Businesses that run their own machine rooms need a two-processor rack server, one rack unit high. It is loaded once and then kept running for years. Staff swap drives from the cold front aisle and power supplies from the rear while it works. For anything else they slide it out and open it in place, with other machines directly above and below.

It must accept parts that customers already stock:
- ten 2.5-inch drives, 69.85 x 100.45 x 15 mm
- two LGA3647 processors of 125 W
- upright memory modules, 133.35 x 31.25 mm
- CRPS power supplies, 73.5 x 40 x 185 mm
- one full-height and one low-profile PCI Express card

It ships with two memory modules and both card positions empty. The maker is a sheet-metal and electronics assembler. It can't paint large panels and has no welding on this line.

| Target | Limit |
|---|---|
| Yearly volume | 100,000 |
| Rack | 19 inch: 482.6 mm over the front, holes 465.1 mm apart, 450 mm between posts, 44.45 mm pitch |
| Depth over everything, closed | 950 mm |
| Mass with ten drives | 20 kg |
| Memory positions | 24 |
| Mains power as shipped | 700 W; must run on one supply |
| Air temperature rise | 20 K, from a 35 °C inlet, with one fan failed |
| Opening the top | no tools, one hand, 50 N |
| Releasing a drive, a supply or the rack catch | no tools, 30 N |
| Forward pull on the racked server | 200 N, held without screws |
| Push on a seated drive | 100 N |
| Cost of enclosure, heat sinks and mechanisms | USD 90 |

The designer's answer:

**What one rack unit leaves**

1. **Envelope.** The body is 43.2 mm high, which leaves 1.25 mm to the next machine. It is 430 mm wide. With the inner slide rails it measures 440.6 mm, which leaves the outer rails 4.7 mm a side between posts 450 mm apart.

2. **Heat and power.** The loads are 250 W of processors, 126 W of fans, 80 W of drives and about 58 W of memory, chips and cards, 514 W in all. With converter losses I estimate 590 W at 12 V and 630 W from the mains. I choose 770 W supplies, so either one carries the machine. The air needed for a 20 K rise is 630 / (1.15 x 1005 x 20) = 0.027 m³/s, or 27 l/s.

**Order from front to rear**

3. **Drives, fans, processors, then cards and supplies.** Air meets the drives first and leaves through the rear wall and the supplies. The processors stand side by side with twelve memory slots each, at 9.3 mm pitch. Putting one processor behind the other loses. A second row of 142 mm slots would stretch the 861 mm overall depth to 1,003 mm, and the rear processor would breathe heated air.

4. **Ten bays in two rows of five.** Five bays at 79.8 mm take 399 mm of the 425.6 mm inside. The rest holds a 25 mm upright control panel. The rows are 17 mm apart. Under the cage roof this leaves only 0.2 mm above the upper drives, the price of a vent row above the cage. The tolerances of ledges, trays and roof still have to be summed against it.

5. **Cards lie flat.** A 120 mm bracket can't stand in this height. One riser board carries a socket on each face, so the two cards lie to its left and right. The supplies sit side by side at the right, seen from behind, because two stacked would need 80 mm.

**Moving the air**

6. **Seven 40 x 56 mm twin-rotor fans.** A 60 mm fan is taller than the rack unit. I estimate 37 l/s through the machine and 33 l/s with one fan stopped. Each fan snaps into a plastic holder and lifts out without tools. A baffle with dams in front of the memory turns air into the heat sinks. Foam closes most of the gap beside the first fan.

7. **Copper heat sinks.** Each has an 82 x 108 mm base and 0.3 mm fins at 1.75 mm pitch, with about 0.20 m² of fin surface. An aluminium extrusion with 1 mm fins at 3.9 mm pitch would give less than half of that in the same space. Four springs of 70 N/mm, compressed 3.5 mm, press each sink down with about 980 N, somewhat less once the steel backplate bows. The two small chips get sawn aluminium extrusions, which keeps copper cost where the heat is.

**Getting in without tools**

8. **A cover driven by a lever.** Eight pins run in L-slots, and the cover must slide 10 mm before it lifts. Pushing it by hand would need the whole friction force, for which I allow 300 N. Instead a lever reaching 64.5 mm from its pivot turns a 9 mm crank, linked to a fixed post. That needs at most 300 x 9 / 64.5 = 42 N. A sprung catch locks the lever.

9. **The post needs a long foot.** The link acts 25 mm above the foot's underside. With rivets 37.5 mm apart front to rear, the rear one sees 300 x 25 / 37.5 = 200 N. A foot only as long as the 11.5 mm post block would put at least 650 N there.

10. **Drive carriers.** A button moved 2.2 mm frees the lever, which springs out. Closing it puts a hook behind the cage flange. The finger acts 41.5 mm from the pin and the hook 6 mm, so the drive's plug is pressed home with about eight times the finger force, the finger's own push included. Two stops on the face take any further push.

11. **Rack ears.** A flap covers each rack screw. Its last ten degrees of lift lower a sprung hook that holds the server when no screw is fitted. The hooks measure 449.2 mm across where they leave the ears, 0.4 mm clear of each post when centred and 0.2 mm when shifted against the side of their slots. A hook can also skew on its pin, which carries its tip about 0.3 mm further out, so a hook 2 mm thick throughout would reach 0.1 mm into the post. From 3 mm behind the ear each hook is therefore 1.6 mm thick. Half of that, 0.2 mm of side play and 0.3 mm of skew make 1.3 mm, and the post leaves 1.4 mm. The 200 N pull on one hook alone puts about 130 x 2 / 1.6 = 160 MPa there, where 2 mm would see 130 MPa; cast zinc yields at roughly 200 MPa.

**Materials and processes**

12. **Galvanised steel, unpainted.** It needs no paint, and it costs less than aluminium sheet. Tray and cover are 1.0 mm, most inner sheets 0.8 mm and the rails 1.2 mm. A 2 mm tray and cover would add about 5.5 kg and break the mass limit. Countersunk rivets replace welds and stay flush under the floor.

| Family | Process | What it asks of the shape |
|---|---|---|
| Tray, cover, walls, cages, rails, blanks | progressive dies | one thickness per piece, bend radius of one thickness, formed collars for M3 threads |
| Ears, flaps, hooks, cover latch, post | zinc die casting | draft, cored pockets, pin holes drilled or reamed |
| Carrier faces and levers | moulded glass-filled PBT | draft, a slide for the pin hole |
| Buttons, holders, baffle, panel, catch | moulded PC-ABS | draft, thin walls |
| Light pipes | moulded clear polycarbonate | polished, pegs for heat staking |
| Sink bases and fins | blanked copper and folded strip, nickel plated | flat chip face, flanged fins |
| Films and foam | steel-rule die | flat outlines |
| Studs and cover pins | cold heading | tails staked into countersinks |

Bought: fans, supplies, drives, processors, sockets, connectors, cards, screws, rivets, standoffs and hardened pins.

**Assembly**

1. Clinch the standoffs and stake the rail studs into the tray.
2. Place the rear wall, supply bay, fan bracket with its post, control panel and drive cage; rivet.
3. Screw on the ears, then the backplane.
4. Lay the insulating film, slide the mainboard's ports into the rear wall and screw the board down.
5. Fit processors, sinks, memory, storage card and riser.
6. Drop in the fans, plug in the cables, stick the foam over them and lay in the baffle.
7. Close the cover, push in carriers and supplies, and hang the rails on their studs.

**Check against the brief**

| Target | Verdict |
|---|---|
| Volume | processes suit 100,000 a year |
| Rack | met by sum for the ears, 482.6 mm over, and the height, 43.2 mm; not shown for the hooks, 449.2 mm over when centred: the 0.1 mm beside a skewed one must also cover the tolerances of tray, ears and rails, to be worked out and tested |
| Depth | met: 861 mm, from closed ear flaps to the ends of the cord straps |
| Mass | met by estimate: 17 kg; to be weighed |
| Drives, memory, cards | missed as it stands: 10 bays, 24 slots and 2 card positions are provided, but their data lanes are still to be routed and tested |
| Power | 630 W estimated; to be tested |
| Air rise | about 17 K at 33 l/s as shipped, but missed at full load (see weak spots); flow and processor temperature to be tested |
| Opening the top | 42 N if friction stays within 300 N; to be tested |
| Releases | the drive button's spring gives 3.4 N and the ear flap needs about 1 N, before friction; supply latch, and the pull that unplugs a drive or supply, to be tested |
| 200 N pull | one hook alone sees about 160 MPa and its pin's thin ear wall about 50 MPa; the corner under the hook's barb is drawn sharp, which adds stress, and needs a radius; to be tested |
| 100 N push | about 45 MPa in the carrier's stops; both are on one side, so a central push also twists the carrier in its bay; to be tested |
| Cost | not costed, so quotes are needed to judge the USD 90; unpainted coil, rivets and aluminium on the small chips serve it |
| Opening in place | not shown: the outer rails aren't in the model; their travel, and the sag against the 1.25 mm gap, have to be worked out |
| Years of running | fan life in air warmed by the drives is to be asked of the fan maker |

Weak spots:
- With all 24 memory modules the 12 V load nears 715 W, which leaves about 55 W for added cards. The buyer has to say whether his cards need more. At the full 770 W the mains give about 820 W, and 820 / (1.15 x 1005 x 0.033) = 21.5 K misses the limit: the fans must then move 36 l/s with one stopped.
- The foam leaves gaps between the cables, and 4.3 mm between fan bracket and right wall stays open, so some air runs back until both are sealed.
- Shielding against radio noise is missed: gaskets under the cover and earthing fingers on the carriers are still to be added, and the model doesn't have them. The cover lies only 0.5 mm above the tray's walls, so room for a gasket has to be worked out. So has the friction that gaskets add to the cover's 300 N and fingers to the carriers.
- The fast data lanes of the mainboard and riser board are still to be routed, so drives, memory and cards can't work yet. The boards' layers and the lanes' lengths and losses have to be worked out. The model doesn't have these lanes yet.

design.py (build123d, millimetres) builds the pieces and their assembly, and ends with product, the parts list, where each made piece names the folder of its shop programs. Its other words: bodies: what moves as one, the first standing still; joins: how the copies of a body hold; joints: a tree, each at 0 in the pose drawn; stops: copies that meet at the end of a range; loops: pins that close a linkage; followers: pushed along until they touch; springs: their two ends; cables: drawn only; order: each copy with the way it comes from, and how far; show: about six seconds of the product at work; yearly: how many are made in a year; spec: the ratings, loads, sizes and flows of such a product; tools: tool points with their payload. Part 1 of 3:

FILE: design.py
"""1U dual-socket rack server. x runs across, y from the rear wall to the front, z up from the underside."""
from functools import partial
from math import atan, cos, degrees, radians, sin, sqrt, tan

from build123d import *


# Chassis
WIDTH, DEPTH, HEIGHT = 430, 756, 43.2
SHEET, THIN, RAIL_SHEET, STRIP_SHEET = 1.0, 0.8, 1.2, 0.6
WALL = WIDTH / 2 - SHEET - 0.2  # outside of the tray
INSIDE, LID, WALL_TOP, LEDGE = WALL - SHEET, HEIGHT - SHEET, 41.7, 21.5
SIDES, DRAFT, CAST_DRAFT = (-1, 1), 0.6, 1.5
STUD_Y, RAIL_Z, RAIL_SCREW_Y, KEYHOLE = (103, 359, 646), 22, 560, 10

# Cover and its latch
COVER_FRONT, STROKE = 741, 10
PIN_Y, PIN_Z, GUIDE_PIN = (70, 250, 425, 620), 37.5, (-208.5, 35)
PIVOT, CRANK_DROP, POST_Y = (470.5, 39), 7.5, 523
CRANK = (PIVOT[0] - STROKE / 2, PIVOT[1] - CRANK_DROP)
LIFT = 2 * degrees(atan(STROKE / 2 / CRANK_DROP))
LEVER_TAIL, LEVER_TIP, WINDOW_FRONT, CATCH_TRAVEL, CATCH_SEAT = (463, HEIGHT - 1.6), 535, 547, 3, (555, 39.5)
LATCH_FLANGE, LINK_Z = LID - 1.4, 26.4
LATCH_RIVETS = [(s * 18, 471) for s in SIDES]
POST_D, POST_FOOT, POST_RIVETS = 4, 2, [(0, 486)] + [(s * 11.7, POST_Y + 0.5) for s in SIDES]

# Ears: rack 19, 1U
RACK_WIDTH, RACK_HOLES, EAR_BACK, EAR_FRONT = 482.6, 465.1, 737, 765
EAR_SCREWS = [(731, 11.5), (718.5, 27), (714, 12)]
EAR_PIVOT, HOOK_X, EAR_SPRING_Z, FLAP_SWING, PICK_UP, HOOK_SWING = (762, 30), 223.6, 34.6, 80, 70, 11.5  # the hooks pass between posts 450 apart

# Drive bays: 2.5 inch drives to SFF-8201, plugs to SFF-8223
BAY_PITCH, ROWS, FACE_Y, ROOF = 79.8, (3.6, 20.6), 758, 36.6
DIVIDER_X = [INSIDE - 1.2 - k * BAY_PITCH for k in range(6)]
BAY_X = [x - BAY_PITCH / 2 - 2 for x in DIVIDER_X[:5]]
BAYS, CAGE_LEFT = [(x, FACE_Y, z) for z in ROWS for x in BAY_X], DIVIDER_X[-1] + 0.4
BACKPLANE_Y, BACKPLANE_SCREWS = 632.5, [(x - 5.5, 20) for x in DIVIDER_X]
ROOF_TAB_Y, STRIP_FEET, TAG_X, TAG_TRAVEL = (647, 689, 728), (-172, -65, 11, 101, 185), -149.5, 60
ROOF_RIVETS = [(x - 6, y) for x in DIVIDER_X for y in ROOF_TAB_Y]
STRIP_RIVETS = [(STRIP_FEET[0], 736), (STRIP_FEET[-1], 736)]  # in the strip's end feet
DRIVE_W, DRIVE_L, DRIVE_H, DRIVE_FRONT = 69.85, 100.45, 15, -17
DRIVE_END, PLUG_X, PLUG_Z = DRIVE_FRONT - DRIVE_L, 4.8, THIN + 3.5
DRIVE_HOLES = [(DRIVE_END + y, THIN + 3) for y in (14, 90.6)]

# Carrier, about the middle of its front, with z from its underside
FACE_W, FACE_H, FACE_D, FACE_Z, TRAY_HALF = 75, 14.6, 14, 7.8, 35.8
CAGE_FRONT = -8.2  # face of the dividers' flanges
HINGE, LEVER_PIN, SWING, BUTTON_TRAVEL, SPRING_Y = (33, -5.5), 2, 45, 2.2, -9
FACE_SCREWS, PIPE_PEGS = [(-29.5, FACE_Z), (27, FACE_Z)], [(-40, 9.6), (-92, 9.6)]
PIPE_RUNS = (7.7, 11.5)
COIL_R, COIL_WIRE, COIL_TURNS, COIL_PITCH, COIL_LEG = 1.5, 0.4, 4.5, 0.5, 6.5

# Control panel
PANEL_BUTTONS, CONSOLE = [(-194.8, 36), (-194.8, 26.6)], (-204.2, 22.5)
LAMPS = [(-192.8, 18.5), (-198, 18.5), (-192.8, 13), (-198, 13), (-192.8, 7.6)]
CONSOLE_SCREWS = [(CONSOLE[0], CONSOLE[1] + s * 14.5) for s in SIDES]
PANEL_BOARD_Y, PANEL_BOSS, PANEL_FOOT, PANEL_PLUG = 747.6, (-198, 8.3), (-206, 739), (-196.5, 22)

# Supplies: CRPS 185 x 73.5 x 40
SUPPLY_W, SUPPLY_L, SUPPLY_H, SUPPLY_FAN = 73.5, 185, 40, (51.5, 20)
SUPPLIES = [(59, -3, SHEET), (136.5, -3, SHEET)]
LEAF_ROOT, LEAF_SWING, CLAMP_Y = 60, 3, (-25, -7)
BAY_LEFT, BAY_SPLIT, BAY_RIGHT, BAY_END = 58.6, 136.1, 210.4, 184
BAY_WINDOW, BAY_TABS, BAY_RIVETS = (10.8, 21, 15, 24), (45, 155), [(50, 22), (160, 22)]

# Fans: 40 x 56
FAN_PITCH, FAN_Y, FAN_Z, FAN_L, HOLDER_LINE = 46.5, 498.5, 22, 56, 38
FAN_X = [-65 - k * FAN_PITCH for k in (2, 1, 0)] + [44 + k * FAN_PITCH for k in range(4)]
FOAM_Y, FOAM_T, LANE_X = 515, 10, 2.5 - INSIDE  # the cables pass the fans along the left wall
BAFFLE_Z, TUB_FLOOR, CLIP_X, CLIP_Y = 38.5, 10, -17.5, (435, 510)

# Mainboard and what stands on it
BOARD_Z, BOARD_T, CARD_T = 3, 2, 1.6
BOARD_TOP = BOARD_Z + BOARD_T
BOARD_OUTLINE = [(-211, 1.4), (56, 1.4), (56, 186, 2), (211, 186), (211, 446), (-211, 446)]
CPUS, CPU_TOP = [(s * 101, 324) for s in SIDES], 13.5
SINK_W, SINK_L, SINK_BASE, FIN_H, FIN, FIN_PITCH = 82, 108, 3.9, 22, 0.3, 1.75
SINK_TOP = CPU_TOP + SINK_BASE
FIN_STACKS = {"middle": (32, 106), "side": (8, 34)}  # plates, length
PLATE_T, FILM_T, SINK_POST, SHOULDER = 1.8, 0.1, 10, 20
PLATE_Z = BOARD_Z - FILM_T - PLATE_T
SINK_HOLES = [(-34.5, -47), (-34.5, 0), (34.5, 0), (34.5, 47)]
SINK_SCREWS = [(x + u, y + v) for x, y in CPUS for u, v in SINK_HOLES]
DIMM_Y, DIMM_SEAT = 336, BOARD_TOP + 2.4
BLACK_SLOTS, BLUE_SLOTS = ([x + s * (49.8 + 9.3 * k) for x, _ in CPUS for s in SIDES for k in range(first, 6, 2)] for first in (0, 1))
DIMMS = [BLUE_SLOTS[0], BLUE_SLOTS[6]]
BOARD_SCREWS = [(-206, 25), (-100, 42), (38, 42), (-100, 150), (38, 130), (-205, 250), (0, 252), (181, 235), (-205, 418), (0, 418), (205, 418)]
NETWORK_SCREWS, RAID_FOOT, HOOD_SCREWS = [(-194, 143), (-117, 143)], (-153.5, 211), [(51, 203), (201, 218)]
BOARD_HOLES = BOARD_SCREWS + NETWORK_SCREWS + HOOD_SCREWS + [RAID_FOOT]
CHIPS, CHIP, CHIP_H = {"Chipset": (-65, 185), "Network controller": (-65, 55)}, 27, 2.5
CHIP_SINK, CHIP_FIN, CHIP_FIN_PITCH = (40, 13, 2.5), 1, 3.9  # side, height, base
SUPPLY_SOCKETS = [(x + SUPPLY_W / 2, y + SUPPLY_L + 11) for x, y, _ in SUPPLIES]
MEZZANINES = {"network": (-155, 135), "RAID": (-180, 175), "boot": (120, 231)}
FAN_HEADERS, POWER_HEADER, PANEL_HEADER = [(x + 14, 440) for x in FAN_X], (-196, 234), (-190, 428)
BACKPLANE_POWER, BACKPLANE_DATA = (-202, 30), [(BACKPLANE_SCREWS[k][0] - 1.5, 31) for k in (4, 3, 1)]
EJECTOR = (-154.5, 126)
RAID_POSTS, RAID_Z = [(x, y) for x in (-202, -164) for y in (30, 195)], LID - 6

# Rear ports and card slots
JACK_X, USB_X, VGA, LOCATOR = (-76.2, -53.9, 2.2, 23.5), -95, (-26, 11.8), (39, 11.3)
SFP_X, SFP_Z, USB_Z = (-184.6, -161.6, -145.3, -122.3), 12.8, (8.2, 15.6)
LUG_NUTS, TAB_X, TAB_Z = [(-171, 31), (-155.1, 31)], -193, 36.8  # earth lug, holes 5/8 inch apart
SLOT_Z, RISER_X, RISER_SCREWS = 31.2, -23.2, [(44, 35.5), (243, 33)]
RISER_SLOT, FINGER_EDGE = (RISER_X + CARD_T / 2, 130), 8.6
HANDLE_SCREWS, HANDLE_SEAT = [(-24.5, SLOT_Z + s * 3.8) for s in SIDES], -0.45
# PCIe brackets: x of the tab, y of the face, way to the tip, length, first hole, holes
BRACKETS = {"full": (-131.8, 3.8, 1, 120, -120, 13), "low": (48.8, 9.8, -1, 79.2, 39.3, 8)}
# PCIe CEM: the key lies 59.05 behind the bracket's face and 30 before the middle of an x16 socket. The low card lies with its parts down.
CARD_SOCKETS = [(y + 59.05 + 30, SLOT_Z - way * 5.2) for _, y, way, *_ in BRACKETS.values()]

FLOOR_RIVETS = ([(x, 6.2) for x in (-205, -140, -60, 0, 50)] + [(52.4, y) for y in (25, 100, 170)]
                + [(x, FAN_Y + s * 13.5) for x in (FAN_X[0] - 15, FAN_X[-1] + 15) for s in SIDES]
                + [(x - 6, y) for x in DIVIDER_X for y in (655, 735)])
REAR_RIVETS, BAY_FLOOR_RIVETS, FAN_RIVETS, CAGE_RIVETS = FLOOR_RIVETS[:5], FLOOR_RIVETS[5:8], FLOOR_RIVETS[8:12], FLOOR_RIVETS[12:]
RIVET_HOLE, CLINCH_HOLE = 3.1, 4.15

# Coil springs: outer diameter, wire, active coils, fitted and free length
SPRINGS = {"Latch spring": (4, 0.4, 10, 12.5, 16.5), "Ear spring": (4, 0.5, 12, 15, 20), "Sink spring": (9, 1.8, 4, PLATE_Z + SINK_POST + SHOULDER - SINK_TOP, 17.2)}
# Headed pins, from the far face of their sheet: its thickness, tail diameter, then (diameter, length) of each step
PINS = {"Rail stud": (SHEET, 3.5, [(5, 1.4), (8, 1.2)]), "Cover pin": (SHEET, 2.5, [(3.2, 1.4), (5.5, 0.8)]),
        "Guide pin": (THIN, 2.5, [(5, 0.8), (3, 6.2)])}
FLARE = 0.5


# Features. An axis "x", "y" or "z" has its sketch in (y, z), (x, z) or (x, y).
def raise_sketch(sketch, axis, start, stop, at=((0, 0),), draft=0, mode=Mode.ADD):
    way = -1 if axis == "y" else 1
    plane = {"x": Plane.YZ, "y": Plane.XZ, "z": Plane.XY}[axis].offset(way * start)
    solid = extrude(sketch, abs(stop - start), dir=(0, 0, 1), mode=Mode.PRIVATE)
    if draft:
        solid = solid.solid().draft(solid.faces().filter_by(Axis.Z, reverse=True), Plane.XY, draft)
    solid = solid if way * (stop - start) > 0 else solid.mirror(Plane.XY)
    add([plane.location * Pos(place) * solid for place in at], mode=mode)


def pad(axis, start, stop, outline, at=((0, 0),), r=0, draft=0, mode=Mode.ADD):
    """Extrudes a diameter, a rectangle (u0, u1, v0, v1) or a list of corners (u, v, radius) at each place."""
    if isinstance(outline, tuple):
        u0, u1, v0, v1 = outline
        outline = [(u0, v0, r), (u1, v0, r), (u1, v1, r), (u0, v1, r)]
    with BuildSketch() as sketch:
        if isinstance(outline, list):
            Polygon(*[corner[:2] for corner in outline], align=None)
            for u, v, radius in (corner for corner in outline if any(corner[2:])):
                fillet(sketch.vertices().sort_by_distance((u, v))[0], radius)
        else:
            Circle(outline / 2)
    raise_sketch(sketch.sketch, axis, start, stop, at, draft, mode)


pocket = partial(pad, mode=Mode.SUBTRACT)


def fold(axis, start, stop, midline, t):
    """Bent sheet from its middle line; every inside radius is one thickness."""
    line = [complex(*point) for point in midline]
    ways, left, right = [(b - a) / abs(b - a) for a, b in zip(line, line[1:])], [], []
    for point, before, after in zip(line, ways[:1] + ways, ways + ways[-1:]):
        mitre, turn = 1j * t / (before + after).conjugate(), (after * before.conjugate()).imag
        for face, s in ((left, 1), (right, -1)):
            face.append(((point + s * mitre).real, (point + s * mitre).imag, 0 if before == after else t if s * turn > 0 else 2 * t))
    pad(axis, start, stop, left + right[::-1])


def turned(profile):
    with BuildSketch(Plane.XZ) as sketch:
        Polygon(*profile, align=None)
    revolve(sketch.sketch, Axis.Z)


def centred(l, w):
    return (-l / 2, l / 2, -w / 2, w / 2)


def hexagon(flats, turn=0):
    return [(flats / sqrt(3) * cos(radians(a + turn)), flats / sqrt(3) * sin(radians(a + turn))) for a in range(0, 360, 60)]


def comb(axis, start, stop, window, first, pitch, flats):
    """Three rows of hexagon holes, trimmed to a window."""
    with BuildSketch() as sketch:
        with Locations([(first + (k + row % 2 / 2) * pitch, FACE_Z + row * pitch * sqrt(3) / 2) for row in (-1, 0, 1) for k in range(-1, 9)]):
            Polygon(*hexagon(flats, 30), align=None)
        with Locations((window[0], window[2])):
            Rectangle(window[1] - window[0], window[3] - window[2], align=Align.MIN, mode=Mode.INTERSECT)
    raise_sketch(sketch.sketch, axis, start, stop, mode=Mode.SUBTRACT)


def form(kind, axis, face, way, places, **sizes):
    """Forms that a die strikes in sheet; they rise from "face" along the axis, toward "way"."""
    return dict(form=kind, axis=axis, face=face, way=way, places=places, **sizes)


def strike(forms, t):
    for f in forms:
        axis, face, way, at, h = f["axis"], f["face"], f["way"], f["places"], f.get("h", 0)
        back = face - way * t
        if f["form"] == "emboss":
            foot = f["d"] + 2 * h if "d" in f else centred(f["l"] + 2 * h, f["w"] + 2 * h)
            pad(axis, face, face + way * h, foot, at, f.get("r", 0) + h, 45)
            pocket(axis, back, back + way * h, foot, at, f.get("r", 0) + h, 45)
        elif f["form"] == "bridge":  # in an upright wall, along y
            for y, z in at:
                ramp = [(0, -f["l"] / 2), (way * h, h - f["l"] / 2), (way * h, f["l"] / 2 - h), (0, f["l"] / 2)]
                pad("z", z - f["w"] / 2, z + f["w"] / 2, ramp, [(face, y)])
                pocket("z", z - f["w"] / 2, z + f["w"] / 2, ramp, [(back, y)])
        elif f["form"] == "extrude":
            pad(axis, face, face + way * h, f["tap"] + t, at)
            pocket(axis, back, face + way * h, f["tap"], at)
        else:
            pocket(axis, face, face - way * (f["d"] - f["hole"]) / 2, f["d"], at, draft=45)
            pocket(axis, face, back, f["hole"], at)


collar = partial(form, "extrude", tap=3, h=1.0)  # 3.6 to 4 turns of M3, for 0.4 N m
rivet_seat = partial(form, "countersink", d=RIVET_HOLE + 1.1, hole=RIVET_HOLE)


def pin_seat(pin, *where):
    return form("countersink", *where, d=PINS[pin][1] + 0.1 + 2 * FLARE, hole=PINS[pin][1] + 0.1)


# Sheet metal
TRAY_FORMS = [rivet_seat("z", 0, -1, FLOOR_RIVETS + POST_RIVETS), rivet_seat("x", WALL, 1, BAY_RIVETS),
              form("emboss", "z", SHEET, 1, [(x, 696) for x in BAY_X], l=48, w=88, r=3, h=ROWS[0] - SHEET),
              *[form("emboss", "z", SHEET, 1, [(0, FAN_Y + y)], l=198, w=13, r=3, h=h) for y, h in ((-42, 1.8), (45, 3))],  # ribs against sag
              form("emboss", "z", SHEET, 1, [(s * 100, 585) for s in SIDES], l=180, w=14, r=3, h=1.5),
              *[pin_seat("Rail stud", "x", s * INSIDE, -s, [(y, RAIL_Z) for y in STUD_Y]) for s in SIDES],
              *[collar("x", s * INSIDE, -s, EAR_SCREWS + [(RAIL_SCREW_Y, RAIL_Z)]) for s in SIDES]]


def make_tray():
    mid, hem = WALL - SHEET / 2, DEPTH - ROWS[0] / 2
    with BuildPart() as tray:
        fold("y", 0, hem, [(-mid, WALL_TOP), (-mid, SHEET / 2), (mid, SHEET / 2), (mid, WALL_TOP)], SHEET)
        with BuildSketch(Plane.YZ.offset(CAGE_LEFT)):  # hem under the carriers
            with Locations((hem - 4, ROWS[0] / 2)):
                SlotCenterToCenter(8, ROWS[0])
                SlotCenterToCenter(8, ROWS[0] - 2 * SHEET, mode=Mode.SUBTRACT)
                Rectangle(8, 4, align=(Align.MAX, Align.CENTER), mode=Mode.SUBTRACT)
        extrude(amount=210 - CAGE_LEFT)
        l_slot = [(1.6, -1.75, 1), (1.6, 1.75, 1), (2.4 - STROKE, 1.75, 1), (2.4 - STROKE, 6), (-1.6 - STROKE, 6), (-1.6 - STROKE, -1.75, 1)]
        pocket("x", -WALL, WALL, l_slot, [(y, PIN_Z) for y in PIN_Y])
        pocket("x", -WALL, WALL, (439.8, 448.2, BAFFLE_Z, HEIGHT))
        pocket("z", 0, SHEET, CLINCH_HOLE, BOARD_HOLES + [PANEL_FOOT])
        pocket("z", 0, SHEET, centred(1.1, 10.3), [(BAY_SPLIT - THIN / 2, y) for y in BAY_TABS])
        strike(TRAY_FORMS, SHEET)
    return tray.part


COVER_FORMS = [form("emboss", "z", LID, -1, [(s * 100.7, 290) for s in SIDES], l=198.6, w=16, r=6, h=0.6),  # one rib in two lengths
               form("emboss", "z", LID, -1, [(192, 225)], l=15, w=28, r=3, h=2.4),
               form("emboss", "z", LID, -1, [(60, 220), (139, 256)], d=4, h=0.5),
               rivet_seat("z", HEIGHT, 1, LATCH_RIVETS),
               *[pin_seat("Cover pin", "x", s * WIDTH / 2, s, [(y, PIN_Z) for y in PIN_Y]) for s in SIDES]]


def make_cover():
    flat, mid, top = WIDTH / 2 - 2 * SHEET, (WIDTH - SHEET) / 2, HEIGHT - SHEET / 2
    rear_edge = [(-153, 0, 2), (-153, -24, 4), (-130, -24, 4), (-130, 1.5, 4), (-17, 1.5, 3), (-12, 7, 3),
                 (47, 7, 3), (47, -12, 3), (65, -12, 2), (65, 0, 1.5)]
    with BuildPart() as cover:  # the radio-noise gaskets under its edges are left out
        pad("z", LID, HEIGHT, [(-flat, 0), *rear_edge, (flat, 0), (flat, COVER_FRONT), (-flat, COVER_FRONT)])
        for s in SIDES:
            fold("y", 1.5, EAR_BACK - 2, [(s * (flat - 2), top), (s * mid, top), (s * mid, 34)], SHEET)
        fold("x", -flat, -203, [(2, top), (-1.5, top), (-1.5, 30.5)], SHEET)
        pocket("y", -2, -1, 3.5, [GUIDE_PIN])
        pocket("z", LID, HEIGHT, (-14.2, 14.2, 462.2, WINDOW_FRONT), r=1)
        strike(COVER_FORMS, SHEET)
    return cover.part


REAR_FORMS = [pin_seat("Guide pin", "y", THIN, 1, [GUIDE_PIN]), form("countersink", "y", THIN, 1, LUG_NUTS, d=6.5, hole=5.5)]


def make_rear_wall():
    t, pitch = THIN, 5.4
    cells = [(-208 + (k + row % 2 / 2) * pitch, 37.5 - row * 4.7) for row in range(4) for k in range(11)]
    cells = [(x, z) for x, z in cells if x < -151 and (x > TAB_X + 10.5 or z < 30)
             and all(abs(complex(x - u, z - v)) > 7.2 for u, v in LUG_NUTS)]
    cells += [(-207.5, z) for z in (7.2, 12.8, 18.4)] + [(-108, z) for z in (7.2, 14.5)] + [(x, 7.2) for x in (46.5, 52)] + [(49.3, 14.5)]
    with BuildPart() as wall:
        fold("x", -211.5, BAY_LEFT - 1, [(11, SHEET + t / 2), (t / 2, SHEET + t / 2), (t / 2, LEDGE - 2 * t)], t)
        pad("y", 0, t, (-211.5, -148, 10, WALL_TOP))
        fold("x", -146.5, BAY_LEFT - 1, [(t / 2, 10), (t / 2, LEDGE - t / 2), (4.2, LEDGE - t / 2)], t)
        pad("z", LEDGE - t, LEDGE, (-31.5, BAY_LEFT - 1, 4, 10.2))
        for (_, y, *_), ends in zip(BRACKETS.values(), ((-146.5, -33), (-17, 47))):  # lips behind the slot blanks
            fold("x", *ends, [(y, LEDGE - t / 2), (y + 2 * t, LEDGE - t / 2), (y + 2 * t, LEDGE + 3.2)], t)
        pocket("z", LEDGE - t, LEDGE, centred(9.6, 1.3), [(HANDLE_SCREWS[0][0], BRACKETS["full"][1] - t / 2)])
        pocket("z", LEDGE - t, LEDGE, centred(5, 1.6), [(-6.5 + 8.5 * k, 4.6) for k in range(7)], r=0.5)
        pocket("z", SHEET, SHEET + t, RIVET_HOLE, REAR_RIVETS)
        pocket("y", 0, t, hexagon(4.3, 30), cells)
        pocket("y", 0, t, (TAB_X - 7.2, TAB_X + 7.2, TAB_Z - 2.3, HEIGHT), r=0.5)
        pocket("y", 0, t, (-198.5, -113, 6.6, 18.2), r=0.5)  # network bay
        pocket("y", 0, t, centred(13.8, 6.2), [(USB_X, z) for z in USB_Z], r=0.5)
        pocket("y", 0, t, (-9, 9, BOARD_TOP - 0.2, 17.8), [(x, 0) for x in JACK_X], r=0.5)
        pocket("y", 0, t, centred(17.2, 9), [VGA], r=2)
        pocket("y", 0, t, 5.8, [LOCATOR] + [(VGA[0] + s * 12.5, VGA[1]) for s in SIDES])
        pocket("y", 0, t, 3, [(-202.5, 9.7)])
        strike(REAR_FORMS, t)
    return wall.part


BAY_FORMS = [form("emboss", "x", BAY_RIGHT + THIN, 1, BAY_RIVETS, d=8, h=INSIDE - BAY_RIGHT - THIN)]

def make_supply_bay():
    t, left, right, top = THIN, BAY_LEFT - THIN / 2, BAY_RIGHT + THIN / 2, LID - THIN / 2
    with BuildPart() as bay:
        fold("y", 31, BAY_END, [(left, 10), (left, top), (right, top), (right, SHEET)], t)
        fold("y", 14, BAY_END, [(47.5, SHEET + t / 2), (left, SHEET + t / 2), (left, 12)], t)
        pad("x", BAY_LEFT - t, BAY_LEFT, (-11, 31, SHEET + 2 * t, LID - 2 * t))
        pad("x", BAY_RIGHT, BAY_RIGHT + t, (-1, 31, SHEET, LID - 2 * t))
        pocket("x", BAY_LEFT - t, BAY_LEFT, BAY_WINDOW, r=0.4)
        pocket("z", SHEET, SHEET + t, RIVET_HOLE, BAY_FLOOR_RIVETS)
        pocket("z", LID - t, LID, centred(1.1, 10.3), [(BAY_SPLIT - t / 2, y) for y in BAY_TABS])
        strike(BAY_FORMS, t)
        pocket("x", INSIDE - t, INSIDE, RIVET_HOLE, BAY_RIVETS)
    return bay.part


SPLIT_FORMS = [form("emboss", "x", BAY_SPLIT - THIN, -1, [(102, 11), (102, 31)], l=145, w=3, r=1, h=2.4)]

def make_supply_divider():
    mid = BAY_SPLIT - THIN / 2
    with BuildPart() as divider:
        fold("z", SHEET, LID - THIN, [(BAY_SPLIT - 3.3, -0.6), (mid, -0.6), (mid, BAY_END)], THIN)
        pad("x", BAY_SPLIT - THIN, BAY_SPLIT, (-5, 5, 0.1, LID - 0.1), [(y, 0) for y in BAY_TABS])
        pocket("x", BAY_SPLIT - THIN, BAY_SPLIT, BAY_WINDOW, r=0.4)
        strike(SPLIT_FORMS, THIN)
    return divider.part


def make_fan_bracket():
    t, rear, front = THIN, FAN_Y - 31.6, FAN_Y + 31.6
    with BuildPart() as bracket:
        fold("x", FAN_X[0] - 25, FAN_X[-1] + 25, [(rear, 40), (rear, SHEET + t / 2), (front, SHEET + t / 2), (front, 40)], t)
        pocket("y", rear - t, front + t, (-18, 18, 4.5, HEIGHT), [(x, 0) for x in FAN_X], r=4)
        pocket("y", rear - t, rear + t, (FAN_X[2], FAN_X[3], 4.5, HEIGHT))
        pocket("y", front - t, front + t, (-39.5, 18.5, LEDGE - 2 * t, HEIGHT))
        fold("x", -38, 17, [(front, 10), (front, LEDGE - t / 2), (516, LEDGE - t / 2)], t)  # shelf under the latch
        pocket("z", LEDGE - t, LEDGE, [(-3.6, -10), (3.6, -10), (3.6, 3.6, 3.5), (-3.6, 3.6, 3.5)], [(0, POST_Y)])
        pocket("z", LEDGE - t, LEDGE, 6, POST_RIVETS[1:])
        pocket("z", SHEET, SHEET + t, RIVET_HOLE, FAN_RIVETS + POST_RIVETS)
    return bracket.part


DIVIDER_FORMS = [form("bridge", "x", -THIN, -1, [(691, z + 10.3) for z in ROWS], l=24, w=3.5, h=3.2),
                 collar("y", BACKPLANE_Y + THIN, 1, [(-5.5, BACKPLANE_SCREWS[0][1])]),
                 rivet_seat("z", ROOF, -1, [(-6, y) for y in ROOF_TAB_Y])]


def make_divider(at_wall=False):
    """About the +x face of its web. The lever's hook catches behind the front flange."""
    t, mid, ledge, front = THIN, -THIN / 2, ROWS[1] - THIN / 2, FACE_Y + CAGE_FRONT - THIN / 2
    ledges = [(644, 658, -9.5), (708, 722, -9.5)] + ([] if at_wall else [(662, 674, 6), (726, 738, 6)])
    with BuildPart() as divider:
        pad("x", -t, 0, (BACKPLANE_Y + 2 * t, front - 1.5 * t, SHEET + 2 * t, ROOF - t))
        fold("y", 638, 739.5, [(-10.5, SHEET + t / 2), (mid, SHEET + t / 2), (mid, 6)], t)
        fold("z", 3.4, ROOF - t, [(mid, 744), (mid, front), (-4, front)], t)
        fold("z", 14, 26, [(mid, 638), (mid, BACKPLANE_Y + t / 2), (-10, BACKPLANE_Y + t / 2)], t)
        for y in ROOF_TAB_Y:
            fold("y", y - 5, y + 5, [(mid, 34), (mid, ROOF + t / 2), (-10.5, ROOF + t / 2)], t)
        for y0, y1, reach in ledges:
            pocket("x", -t, 0, (y0 - 1, y1 + 1, ledge - abs(reach) - 0.8, ledge + 1.5 * t))
            fold("y", y0, y1, [(mid, ledge + 3), (mid, ledge), (reach, ledge)], t)
        pocket("z", SHEET, SHEET + t, RIVET_HOLE, [(-6, y) for _, y in CAGE_RIVETS[:2]])
        strike(DIVIDER_FORMS, t)
    return divider.part


ROOF_FORMS = [form("emboss", "z", ROOF + THIN, 1, [(x - 2, y) for x in DIVIDER_X[1:] for y in ROOF_TAB_Y], l=21, w=12, r=1.5, h=THIN),
              form("emboss", "z", ROOF + THIN, 1, [(TAG_X + s * 10.6, 722) for s in SIDES], l=2, w=10, r=0.8, h=1.4),
              rivet_seat("z", ROOF, -1, STRIP_RIVETS)]


def make_cage_roof():
    t, edge, step = THIN, INSIDE - 0.2, DIVIDER_X[0] - 14
    vents = [(x + 10.6 * (row - 2), 668 + 21.4 * k + 10.7 * (row % 2)) for x in BAY_X[:4] for row in range(5) for k in range(3)]
    with BuildPart() as roof:
        pad("z", ROOF, ROOF + t, [(-edge, 636), (step - 6, 636), (step - 6, DEPTH - t), (CAGE_LEFT, DEPTH - t), (CAGE_LEFT, 738), (-edge, 738)])
        fold("y", 636, DEPTH - t, [(step - 7, ROOF + t / 2), (step - 1.5, ROOF + t / 2), (step + 1, ROOF + 1.5 * t), (edge, ROOF + 1.5 * t)], t)
        strike(ROOF_FORMS, t)
        pocket("z", ROOF, ROOF + 2 * t, RIVET_HOLE, ROOF_RIVETS)
        pocket("z", ROOF, ROOF + t, hexagon(9.5), vents)
    return roof.part


def make_front_strip():
    t = STRIP_SHEET
    top, face, back, foot = HEIGHT - t / 2, DEPTH - t / 2, COVER_FRONT + 0.7, ROOF + THIN + t / 2
    vents = [207.7 - 4.45 * k for k in range(89)]
    with BuildPart() as strip:
        pad("z", HEIGHT - t, HEIGHT, (-WALL, WALL, back + 1.5 * t, DEPTH - 2 * t))
        fold("x", CAGE_LEFT, WALL, [(face - 3, top), (face, top), (face, ROOF)], t)
        for x in STRIP_FEET:
            fold("x", x - 5.5, x + 5.5, [(back + 3, top), (back, top), (back, foot), (732, foot)], t)
        pocket("z", ROOF, ROOF + THIN + t, RIVET_HOLE, STRIP_RIVETS)
        pocket("y", DEPTH - t, DEPTH, hexagon(3.5, 30), [(x, 39.35) for x in vents if abs(x - TAG_X) > 13])
        pocket("y", DEPTH - t, DEPTH, (TAG_X - 8.3, TAG_X + 8.3, ROOF - 2, 40.9), r=0.5)
    return strip.part


RISER_FORMS = [collar("x", RISER_X - THIN, -1, RISER_SCREWS), collar("y", BRACKETS["full"][1] - THIN, -1, HANDLE_SCREWS),
               *[collar("x", x + way * THIN, way, [(y - 6, SLOT_Z)]) for x, y, way, *_ in BRACKETS.values()]]


def bracket_pad(kind):
    """Middle and length of the raised panel of a slot blank."""
    _, _, way, _, first, count = BRACKETS[kind]
    return first + way * 6.35 * (count - 1) / 2, 6.35 * count + 3


def make_riser_cage():
    t, top, bend = THIN, LID - THIN / 2, 2 * THIN
    (full_x, full_y, *_), (low_x, low_y, *_) = BRACKETS.values()
    nose, cheek, inner = full_x - t, low_x + t, RISER_X - bend
    outline = [(-146, -22 + bend), (nose, -22 + bend), (nose, full_y + t), (-14.5, full_y + t), (-14.5, low_y + t), (cheek, low_y + t), (cheek, -11 + bend),
               (56, -11 + bend), (56, 21, 2), (inner, 21, 1), (inner, 250), (-70, 250, 2), (-70, 263, 3), (-143, 263, 3), (-143, 21), (-146, 18)]
    with BuildPart() as cage:
        pad("z", LID - t, LID, outline)
        for (x, y, way, *_), outer, rear in zip(BRACKETS.values(), (-146, 56), (-22 + t / 2, -11 + t / 2)):  # seats of the brackets' tabs
            fold("x", outer, x - way * t, [(rear + 3, top), (rear, top), (rear, 22)], t)
            fold("z", 22, 39, [(x - way * 3, rear), (x + way * t / 2, rear), (x + way * t / 2, y - 2)], t)
        fold("y", 25, 255, [(-141, top), (-143 - 1.5 * t, top), (-143 - 1.5 * t, 36)], t)
        for kind, x0, x1 in (("full", full_x + bend, -14.5), ("low", -13, low_x - bend)):
            y, (middle, length) = BRACKETS[kind][1], bracket_pad(kind)
            fold("x", x0, x1, [(y + 3, top), (y - t / 2, top), (y - t / 2, LEDGE)], t)
            pocket("y", y - t, y, centred(length + 2, 12), [(middle, SLOT_Z)], r=2)
        pad("y", full_y - t, full_y, [(-4.5, 1), (-4.5, -1), (-3.5, -2.5), (3.5, -2.5), (4.5, -1), (4.5, 1)], [(HANDLE_SCREWS[0][0], LEDGE)])  # peg in the rear wall
        for y, z in RISER_SCREWS:
            fold("y", y - 5, y + 5, [(inner - 2, top), (RISER_X - t / 2, top), (RISER_X - t / 2, z - 5)], t)
        pocket("z", LID - t, LID, centred(16, 2), [(x, 13) for x in range(-118, -30, 20)] + [(x, 16) for x in (-2, 18, 38)], r=0.8)
        strike(RISER_FORMS, t)
    return cage.part


BLANK_FORMS = {kind: [form("emboss", "y", y, -1, [(bracket_pad(kind)[0], SLOT_Z)], l=bracket_pad(kind)[1], w=9.6, r=1.5, h=THIN)]
               for kind, (_, y, *_) in BRACKETS.items()}


def make_slot_blank(kind):
    """PCIe bracket, 18.42 wide, full height or low profile."""
    t, (x, y, way, length, first, count) = THIN, BRACKETS[kind]
    tip = x + way * (length - t)
    with BuildPart() as blank:
        fold("z", SLOT_Z - 9.21, SLOT_Z + 9.21, [(x - way * t / 2, y - 10.6), (x - way * t / 2, y + t / 2), (tip, y + t / 2)], t)
        for s in SIDES:
            pocket("y", y, y + t, [(0, s * 5.1), (-way * 7.3, s * 5.1), (-way * 11.4, s * 9.21), (0, s * 9.21)], [(tip, SLOT_Z)])
        strike(BLANK_FORMS[kind], t)
        pocket("y", y - t, y, hexagon(4.4), [(first + way * 6.35 * k, SLOT_Z) for k in range(count)])
        pocket("x", x, x - way * t, 3.6, [(y - 6, SLOT_Z)])
    return blank.part


def make_raid_cage():
    t, top, (foot_x, foot_y) = SHEET, LID - SHEET / 2, RAID_FOOT
    outline = [(-208.5, 3), (-147.5, 3, 2), (-147.5, 106), (-162, 106, 2), (-162, 135, 2), (-153, 140, 2), (-153, 166, 2), (-147.5, 172),
               (-147.5, foot_y - 9), (-161, foot_y - 9, 0.8), (-161, 217, 2), (-208.5, 217)]
    with BuildPart() as cage:
        pad("z", LID - t, LID, outline)
        fold("y", 5, 215, [(-206, top), (-210, top), (-210, 36)], t)
        fold("x", TAB_X - 9, TAB_X + 9, [(5, top), (1.5, top), (1.5, 32)], t)
        fold("x", foot_x - 5.5, foot_x + 5.5, [(foot_y - 11, top), (foot_y - 7.5, top), (foot_y - 7.5, BOARD_TOP + t / 2), (foot_y + 5, BOARD_TOP + t / 2)], t)
        pocket("z", BOARD_TOP, BOARD_TOP + t, 3.4, [RAID_FOOT])
        pocket("z", LID - t, LID, CLINCH_HOLE, RAID_POSTS)
        pocket("y", 1, 2, 2.4, [(TAB_X + s * 3.5, TAB_Z) for s in SIDES])
    return cage.part


def make_rail(s):
    """Inner member of the slide; the outer members stay in the rack."""
    t, web, lip = RAIL_SHEET, s * (WALL + RAIL_SHEET / 2), s * (WALL + 6.5)
    low, high = RAIL_Z - 10.9, RAIL_Z + 10.9
    with BuildPart() as rail:
        fold("y", -26, 700, [(lip, low), (web, low), (web, high), (lip, high)], t)
        fold("z", 13, 22, [(web, -24), (web, -31), (web - s * 2.8, -37), (web - s * 2.8, -52)], t)
        pocket("x", s * 205, lip, [(-53, 16), (-42, 22), (-42, 23), (-53, 23)])
        pocket("x", s * 205, lip, centred(KEYHOLE + 5.2, 5.2), [(y + KEYHOLE / 2, RAIL_Z) for y in STUD_Y], r=2.5)
        pocket("x", s * 205, lip, 8.5, [(y + KEYHOLE, RAIL_Z) for y in STUD_Y])
        pocket("x", s * 205, lip, 3.4, [(RAIL_SCREW_Y, RAIL_Z), (-12, RAIL_Z)])
    return rail.part


DRIVE_TRAY_FORMS = [form("emboss", "x", TRAY_HALF, 1, [(-66, 10.3)], l=84, w=1.6, r=0.6, h=1.7),
                    form("countersink", "x", THIN - TRAY_HALF, 1, PIPE_PEGS, d=3.1, hole=2.1)]


def make_drive_tray():
    t, mid, front = THIN, TRAY_HALF - THIN / 2, -FACE_D - THIN / 2
    with BuildPart() as tray:  # the earthing fingers behind the face are left out
        fold("y", DRIVE_END + 1, DRIVE_FRONT, [(-mid, 15), (-mid, t / 2), (mid, t / 2), (mid, 15)], t)
        fold("x", -32.5, 32.5, [(DRIVE_FRONT - 1, t / 2), (front, t / 2), (front, 15)], t)
        for s in SIDES:
            pocket("x", s * 32, s * TRAY_HALF, [(-1.6, -5), (1.6, -5), (1.6, 1.6, 1.5), (-1.6, 1.6, 1.5)], DRIVE_HOLES)
        pocket("y", -FACE_D - t, -FACE_D, 2.4, FACE_SCREWS)
        pocket("y", -FACE_D - t, -FACE_D, centred(4.6, 4.6), [(-22.5 + 5.5 * k, z) for k in range(9) for z in (5.6, 11.1)], r=0.6)
        strike(DRIVE_TRAY_FORMS, t)
    return tray.part


def make_latch_link():
    y, z = CRANK
    with BuildPart() as link:
        fold("y", y - 3, POST_Y + 5, [(-5.5, z + 3), (-5.5, LINK_Z + SHEET / 2), (5.5, LINK_Z + SHEET / 2), (5.5, z + 3)], SHEET)
        pocket("x", -6, 6, 2.2, [CRANK])
        pocket("z", LINK_Z, LINK_Z + SHEET, POST_D + 0.3, [(0, POST_Y)])
    return link.part


def make_backplate():
    with BuildPart() as plate:
        pad("z", 0, PLATE_T, centred(SINK_W, SINK_L), r=4)
        pocket("z", 0, PLATE_T, CLINCH_HOLE, SINK_HOLES)
    return plate.part


def make_plate_film():
    with BuildPart() as film:  # keeps the backplate off the board's vias
        pad("z", 0, FILM_T, centred(SINK_W + 1, SINK_L + 1), r=4)
        pocket("z", 0, FILM_T, 4.5, SINK_HOLES)
    return film.part


def make_insulator():
    with BuildPart() as film:
        pad("z", SHEET, SHEET + 0.5, [(-211, 13), (46, 13), (46, 186), (211, 186), (211, 446), (-211, 446)])
        pocket("z", SHEET, SHEET + 0.5, 5, [hole for hole in BOARD_HOLES if abs(hole[0]) < 204])
        pocket("z", SHEET, SHEET + 0.5, centred(14, 6), [hole for hole in BOARD_HOLES if abs(hole[0]) > 204], r=2)
        pocket("z", SHEET, SHEET + 0.5, (-SINK_W / 2 - 1, SINK_W / 2 + 1, -SINK_L / 2 - 1, SINK_L / 2 + 19), CPUS, r=2)
    return film.part


def make_cable_foam():
    """Drawn in the server's x and z. It holds the cables to the wall, and keeps the air from running back beside the fans."""
    cables, holder, top = LANE_X + 2.5, FAN_X[0] - 22.8, LID - 0.2
    with BuildPart() as foam:  # self-adhesive
        pad("z", 0, FOAM_T, [(cables, SHEET), (holder, SHEET), (holder, top), (-INSIDE, top), (-INSIDE, 31.5), (cables, 31.5, 2)])
    return foam.part


# Heat sink
def make_sink_base():
    with BuildPart() as base:
        pad("z", 0, SINK_BASE, centred(SINK_W, SINK_L), r=3)
        pocket("z", 0, SINK_BASE, 5.4, SINK_HOLES)
    return base.part


def make_fin_stack(kind):
    """Zipper fins, about the middle of the underside; the air runs along y."""
    count, length = FIN_STACKS[kind]
    with BuildPart() as stack:
        pad("z", 0, FIN_H, centred((count - 1) * FIN_PITCH + FIN, length))
        pocket("y", -length / 2, length / 2, centred(FIN_PITCH - FIN, FIN_H - 2 * FIN), [((k + 1 - count / 2) * FIN_PITCH, FIN_H / 2) for k in range(count - 1)])
    return stack.part


def chip_sink_section():
    side, height, base = CHIP_SINK
    fins = [-side / 2 + k * CHIP_FIN_PITCH for k in range(round(side / CHIP_FIN_PITCH) + 1)]
    teeth = [corner for x in fins for corner in ((x, base), (x, height), (x + CHIP_FIN, height), (x + CHIP_FIN, base))]
    return [(-side / 2, 0), *teeth[1:-1], (side / 2, 0)]


def make_chip_sink():
    with BuildPart() as sink:
        pad("y", -CHIP_SINK[0] / 2, CHIP_SINK[0] / 2, chip_sink_section())
    return sink.part


# Mouldings and die castings
def about_face(x0, x1, half):
    return (x0, x1, FACE_Z - half, FACE_Z + half)


def make_carrier_face():
    half, back, seam = FACE_W / 2, -FACE_D, -9.3
    with BuildPart() as face:
        pad("y", back, 0, about_face(-half, half, FACE_H / 2), r=0.8, draft=DRAFT)
        pocket("y", back, -1.5, about_face(-half + 1.2, -27.2, 6.1), draft=DRAFT)
        pocket("y", back, -1.5, about_face(-26.1, half + 2, 6.1), draft=DRAFT)
        pocket("y", back, CAGE_FRONT, about_face(half - 0.3, half + 2, 8), draft=DRAFT)
        pad("y", CAGE_FRONT, -4.5, (half - 1.5, 40.2, -0.52, 0.52), [(0, FACE_Z + s * 6.64) for s in SIDES], draft=DRAFT)  # stop on the cage
        pocket("z", 0, 16, [(seam, -2.2), (33.5, -2.2), (35.6, -3.15), (39, -6.55), (41, -6.55), (41, 1), (seam, 1)])  # room for the lever, and its open stop
        for s in SIDES:
            pad("y", -1.5, -3, centred(2.3, 1.9), [(seam - 1.15, FACE_Z + s * 5.25)])  # button stops
        pad("y", -1.5, -2.7, about_face(-26.2, -17.2, 6.1))
        pocket("y", -1.5, 0, about_face(-25.8, seam + 2, 4.3), r=1.2)
        comb("y", -2.7, -1.5, about_face(-25.2, -18, 4.3), -23.6, 4, 3.1)
        pocket("y", -1.5, 0, 1.6, [(-33.5, FACE_Z + s * 2.5) for s in SIDES])
        pad("y", -1.5, back, 4.8, FACE_SCREWS[:1], draft=DRAFT)
        pad("y", -7.2, back, 4.6, FACE_SCREWS[1:], draft=DRAFT)
        pad("y", -7.2, back, centred(1.3, 12.6), FACE_SCREWS[1:], draft=DRAFT)
        pocket("y", back, -3, 1.85, FACE_SCREWS, draft=DRAFT)
        pocket("y", back, -9.5, (-half - 1, -35, 3.6, 13), draft=DRAFT)  # way for the light pipe
        pocket("z", 0, 16, LEVER_PIN - 0.02, [HINGE])
    return face.part


def make_carrier_lever():
    half, window = FACE_W / 2, about_face(-4.5, 24.5, 4.3)
    back = [(-8.5, -2), (half, -2), (half + 0.1, -9.3), (40, -9.3), (40, -10.4), (38.5, -11.8), (35, -11.8), (30, -8), (29, -6.7), (-8.5, -3.5)]
    with BuildPart() as lever:  # it draws the drive home and locks it; a hand pulls it out, with no ejecting heel
        for s in SIDES:
            rib = [(-10, s * 4.2), (28.5, s * 4.2), (28.5, s * 2.7), (43, s * 2.7), (43, s * 5.7), (-10, s * 5.7)]  # widens to knuckle and hook
            pad("y", -2, -12, rib[::s], [(0, FACE_Z)], draft=DRAFT)
        pad("z", 0, 16, back, mode=Mode.INTERSECT)
        pad("y", -2, 0, about_face(-9, half, FACE_H / 2), r=0.8)
        pocket("y", -0.7, 0, about_face(-12, window[1], 4.3), r=1.2)
        comb("y", -2, -0.7, about_face(window[0], window[1] - 0.5, 4.3), -2.5, 4, 3.1)
        pocket("y", -0.3, 0, about_face(26, 35.5, 5.2), r=1)  # label seat
        pad("z", FACE_Z - 3, FACE_Z + 3, [(-7, -2), (-9, -2), (-9, -2.2), (-11.1, -2.2), (-11.1, -2.7), (-9.8, -4), (-7, -4)])  # toe under the button
        pad("y", -2, -3.8, about_face(26, 27.5, 2.2))  # seat of the spring
        pocket("z", 0, 16, LEVER_PIN + 0.2, [HINGE])
    return lever.part


def make_carrier_button():
    low, high = FACE_Z - 4, FACE_Z + 4
    with BuildPart() as button:
        pad("x", -11.6, -15, [(-FACE_D + 0.2, FACE_Z - 5.7), (-1.7, FACE_Z - 5.7), (-1.7, low), (0.8, low, 1), (0.8, high, 1), (-1.7, high),
                              (-1.7, FACE_Z + 5.7), (-FACE_D + 0.2, FACE_Z + 5.7)], draft=DRAFT)
        pad("x", -11.6, -10.5, [(-2, low), (0.8, low, 1), (0.8, high, 1), (-2, high)])
        pad("z", low + 0.5, high - 0.5, [(-10.5, -2), (-9.6, -2), (-9.6, -0.5), (-10.5, 0.8)])  # ramp for the lever's toe
        pocket("x", -15, -13.5, 4.3, [(SPRING_Y, FACE_Z)])
    return button.part


PIPE_PLAN = [(-34.2, -1.6), (-32.7, -1.6), (-32.7, -8), (-TRAY_HALF, -15), (-TRAY_HALF, -123), (-37.4, -123), (-37.4, -14.6), (-34.2, -7.6)]

def make_light_pipe(staked=True):
    with BuildPart() as pipe:
        for tip, run in zip((FACE_Z - 2.5, FACE_Z + 2.5), PIPE_RUNS):
            line = [(-1.6, tip), (-15, tip), (-22, run), (-123, run)]
            pad("x", -38, -32, [(y, z - 1) for y, z in line] + [(y, z + 1) for y, z in line[::-1]])
        pad("x", -38, -32, centred(8, 3), PIPE_PEGS)
        pad("z", 0, 16, PIPE_PLAN, mode=Mode.INTERSECT)
        pad("x", -TRAY_HALF, THIN - TRAY_HALF + (0 if staked else 0.3), 2, PIPE_PEGS)
        if staked:  # the pegs are heat-staked into the tray's countersinks
            pad("x", THIN - TRAY_HALF, THIN - TRAY_HALF - FLARE, 2 + 2 * FLARE, PIPE_PEGS, draft=45)
    return pipe.part


def holder_slits():
    """They let the holder's ends spring over the fan."""
    with BuildPart() as slits:
        pad("z", LID - 0.2, 24, centred(4.8, 2.9), [(s * 21.5, k * 26.6) for s in SIDES for k in SIDES], draft=3)
    return slits.part

def make_fan_holder():
    """About the fan's middle, with z from the underside of the server."""
    line, foot, half = HOLDER_LINE, SHEET + THIN, FAN_L / 2
    with BuildPart() as holder:
        for end in (foot, LID - 0.2):
            pad("z", line, end, centred(45.6, FAN_L + 5.4), r=1.5, draft=DRAFT)
        for end in (foot, LID - 0.2):
            pocket("z", end, line, centred(40.3 + abs(end - line) / 48, FAN_L + 0.2 + abs(end - line) / 48), draft=DRAFT)
        pocket("y", -35, 35, [(-18, 0), (18, 0), (17.6, 30), (11, 36.5), (-11, 36.5), (-17.6, 30)])
        add(holder_slits(), mode=Mode.SUBTRACT)
        for s in SIDES:
            tab = [(-17.8, 30), (17.8, 30), (17.8, 33), (14, 34.5), (13, 40.5, 1.5), (0, 37.5, 20), (-13, 40.5, 1.5), (-14, 34.5), (-17.8, 33)]
            pad("z", line, line + 2.4, [(x, s * y, *r) for x, y, *r in tab])
            pad("y", s * (half + 0.3), s * (half - 0.5), 3.9, [(x, line) for x in (-16, 16)], draft=45)  # pips in the fan's holes
    return holder.part


def make_baffle():
    z, top, edge = BAFFLE_Z, BAFFLE_Z + 1.9, 211.4
    half = [(57, 408), (57, 379, 2), (145, 379, 2), (145, 408), (edge, 408), (edge, 440), (WALL - 0.2, 440), (WALL - 0.2, 448), (edge, 448), (edge, 457)]
    with BuildPart() as baffle:
        pad("z", z, top, half + [(-x, *rest) for x, *rest in half[::-1]])
        pad("z", z, TUB_FLOOR - 1.5, (-42, 21, 428, 515), draft=DRAFT)  # tub for the cache capacitor
        pad("z", z, z + 1.2, (-42, 21, 428, 515))
        pocket("z", top, TUB_FLOOR, (-40.5, 19.5, 429.5, 520), draft=DRAFT)
        pad("z", z, BOARD_TOP, centred(1.8, 52), [(x + s * 42.7, 406) for x, _ in CPUS for s in SIDES], draft=DRAFT)  # vanes
        for lane in ((-201, -143.7), (-58.3, 58.3), (143.7, 210.5)):  # dams before the memory turn the air through the sinks
            pad("z", z, 22, (*lane, 409.8, 411.4), draft=DRAFT)
        pad("z", TUB_FLOOR - 1.5, SHEET + THIN, (-41.4, 20.4, 474, 475.4), draft=DRAFT)
        pad("z", top, LID - 0.1, (-edge, edge, 410, 411.2))
        pocket("z", TUB_FLOOR - 1.5, TUB_FLOOR, centred(6.6, 2.6), [(CLIP_X, CLIP_Y[0] + 0.45), (CLIP_X, CLIP_Y[1] - 0.45)])
    return baffle.part


def make_capacitor_clip():
    middle, half = sum(CLIP_Y) / 2, (CLIP_Y[1] - CLIP_Y[0]) / 2
    with BuildPart() as clip:
        pad("z", 19.5, 21, (CLIP_X - 7.5, CLIP_X + 7.5, CLIP_Y[0] - 0.8, CLIP_Y[1] + 0.8))
        pocket("z", 19.5, 21, centred(5, 15), [(CLIP_X, middle + s * 13) for s in SIDES], r=1)
        pad("z", 19.5, TUB_FLOOR, centred(15, 1.6), [(CLIP_X, y) for y in CLIP_Y], draft=DRAFT)
        for s in SIDES:
            barb = [(-0.7, 0), (0.7, 0), (0.7, -1.6), (1.4, -1.6), (0.4, -3.6), (-0.6, -3.6), (-0.7, -1.6)]
            pad("x", CLIP_X - 3, CLIP_X + 3, [(s * y, z) for y, z in barb], [(middle + s * half, TUB_FLOOR)])
    return clip.part


def make_socket_hood():
    with BuildPart() as hood:
        pad("z", BOARD_TOP, 19, (56.5, 210.5, 185.5, 211), draft=DRAFT)
        pocket("z", BOARD_TOP, 17.5, (58, 209, 180, 209.5), draft=DRAFT)
        pad("z", BOARD_TOP, BOARD_TOP + 3, centred(11, 10), HOOD_SCREWS[:1], r=2)
        pad("z", BOARD_TOP, BOARD_TOP + 3, (-5, 5, -8, 5), HOOD_SCREWS[1:], r=2)
        pad("z", BOARD_TOP, BOARD_TOP + 3, (53, 57.5, 198, 208))
        pocket("z", BOARD_TOP, BOARD_TOP + 3, 3.4, HOOD_SCREWS)
    return hood.part


def make_riser_handle():
    root, (x, _) = BRACKETS["full"][1] - THIN, HANDLE_SCREWS[0]
    with BuildPart() as handle:
        pad("y", root, -19, centred(10.8, 17.6), [(x, SLOT_Z)], r=4, draft=DRAFT)
        pocket("y", -19, HANDLE_SEAT, centred(6.8, 6.6), HANDLE_SCREWS, r=2, draft=DRAFT)
        pocket("y", HANDLE_SEAT, root, 3.4, HANDLE_SCREWS)
        pocket("y", root - 1.2, root, 4.2, HANDLE_SCREWS)
    return handle.part


def make_raid_tab():
    with BuildPart() as tab:
        pad("y", 1, -11, centred(14, 4.4), [(TAB_X, TAB_Z)], r=1.2, draft=2)
        pocket("y", 1, -6, 1.8, [(TAB_X + s * 3.5, TAB_Z) for s in SIDES])
    return tab.part


def make_asset_tag():
    low, high = ROOF + THIN, 40.6
    with BuildPart() as tag:
        pad("z", low, high, (TAG_X - 8, TAG_X + 8, 636, FACE_Y + 1), r=1, draft=DRAFT)
        pad("z", low, high, (TAG_X - 9.5, TAG_X + 9.5, DEPTH, FACE_Y + 1), r=0.6, draft=DRAFT)
        pad("z", low, high, (TAG_X - 11, TAG_X + 11, 712.6 - TAG_TRAVEL, 715.6 - TAG_TRAVEL), r=0.6, draft=DRAFT)  # stop wings
        pocket("z", low, high - 1.3, (TAG_X - 6.6, TAG_X + 6.6, 637.4, FACE_Y - 1))
    return tag.part


def make_control_panel():
    back, wall, foot_x = FACE_Y - 7.8, FACE_Y - 1.5, PANEL_FOOT[0]
    with BuildPart() as panel:
        pad("y", back, FACE_Y, (-212.5, -187.4, 3, LID), r=1.2, draft=DRAFT)
        pocket("y", back, wall, (-211.1, -188.8, 4.4, LID - 1.4), draft=DRAFT)
        pad("y", wall, PANEL_BOARD_Y, 4.5, [PANEL_BOSS], draft=DRAFT)
        pocket("y", PANEL_BOARD_Y, wall - 1, 1.8, [PANEL_BOSS])
        pad("y", back, PANEL_FOOT[1] - 4, (foot_x - 4.5, foot_x + 4.5, 2.9, 5.1), draft=DRAFT)
        pad("y", wall, back, (foot_x - 4.6, foot_x + 4.6, 3.8, 5.2), draft=DRAFT)
        pad("y", back, 738.2, (-212.5, -211.1, 28, 40.5), draft=DRAFT)  # strut to the cage roof
        pocket("z", 2, 6, [(-1.8, -5), (1.8, -5), (1.7, 1.7, 1.6), (-1.7, 1.7, 1.6)], [PANEL_FOOT])
        pocket("y", FACE_Y - 0.4, FACE_Y, centred(6.4, 35.4), [CONSOLE], r=3)
        pocket("y", wall, FACE_Y, centred(5, 22.4), [CONSOLE], r=1)
        pocket("y", wall, FACE_Y, 2.9, CONSOLE_SCREWS)
        pocket("y", wall, FACE_Y, 7.7, PANEL_BUTTONS)
        pocket("y", wall, FACE_Y, 3, LAMPS)
    return panel.part


def make_lamp_guide():
    wall = FACE_Y - 1.5
    with BuildPart() as guide:
        pad("y", wall, wall - 1.3, [(-200.2, 10.9), (-195, 10.9), (-195, 5.4), (-190.6, 5.4), (-190.6, 20.7), (-200.2, 20.7)])
        pad("y", wall, FACE_Y, 2.7, LAMPS)
        pad("y", wall - 1.3, PANEL_BOARD_Y + 1.6, 2.6, LAMPS, draft=DRAFT)
        pad("y", wall - 1.3, PANEL_BOARD_Y, 2, [(-195.4, 15.7)], draft=DRAFT)  # bears on the board
    return guide.part
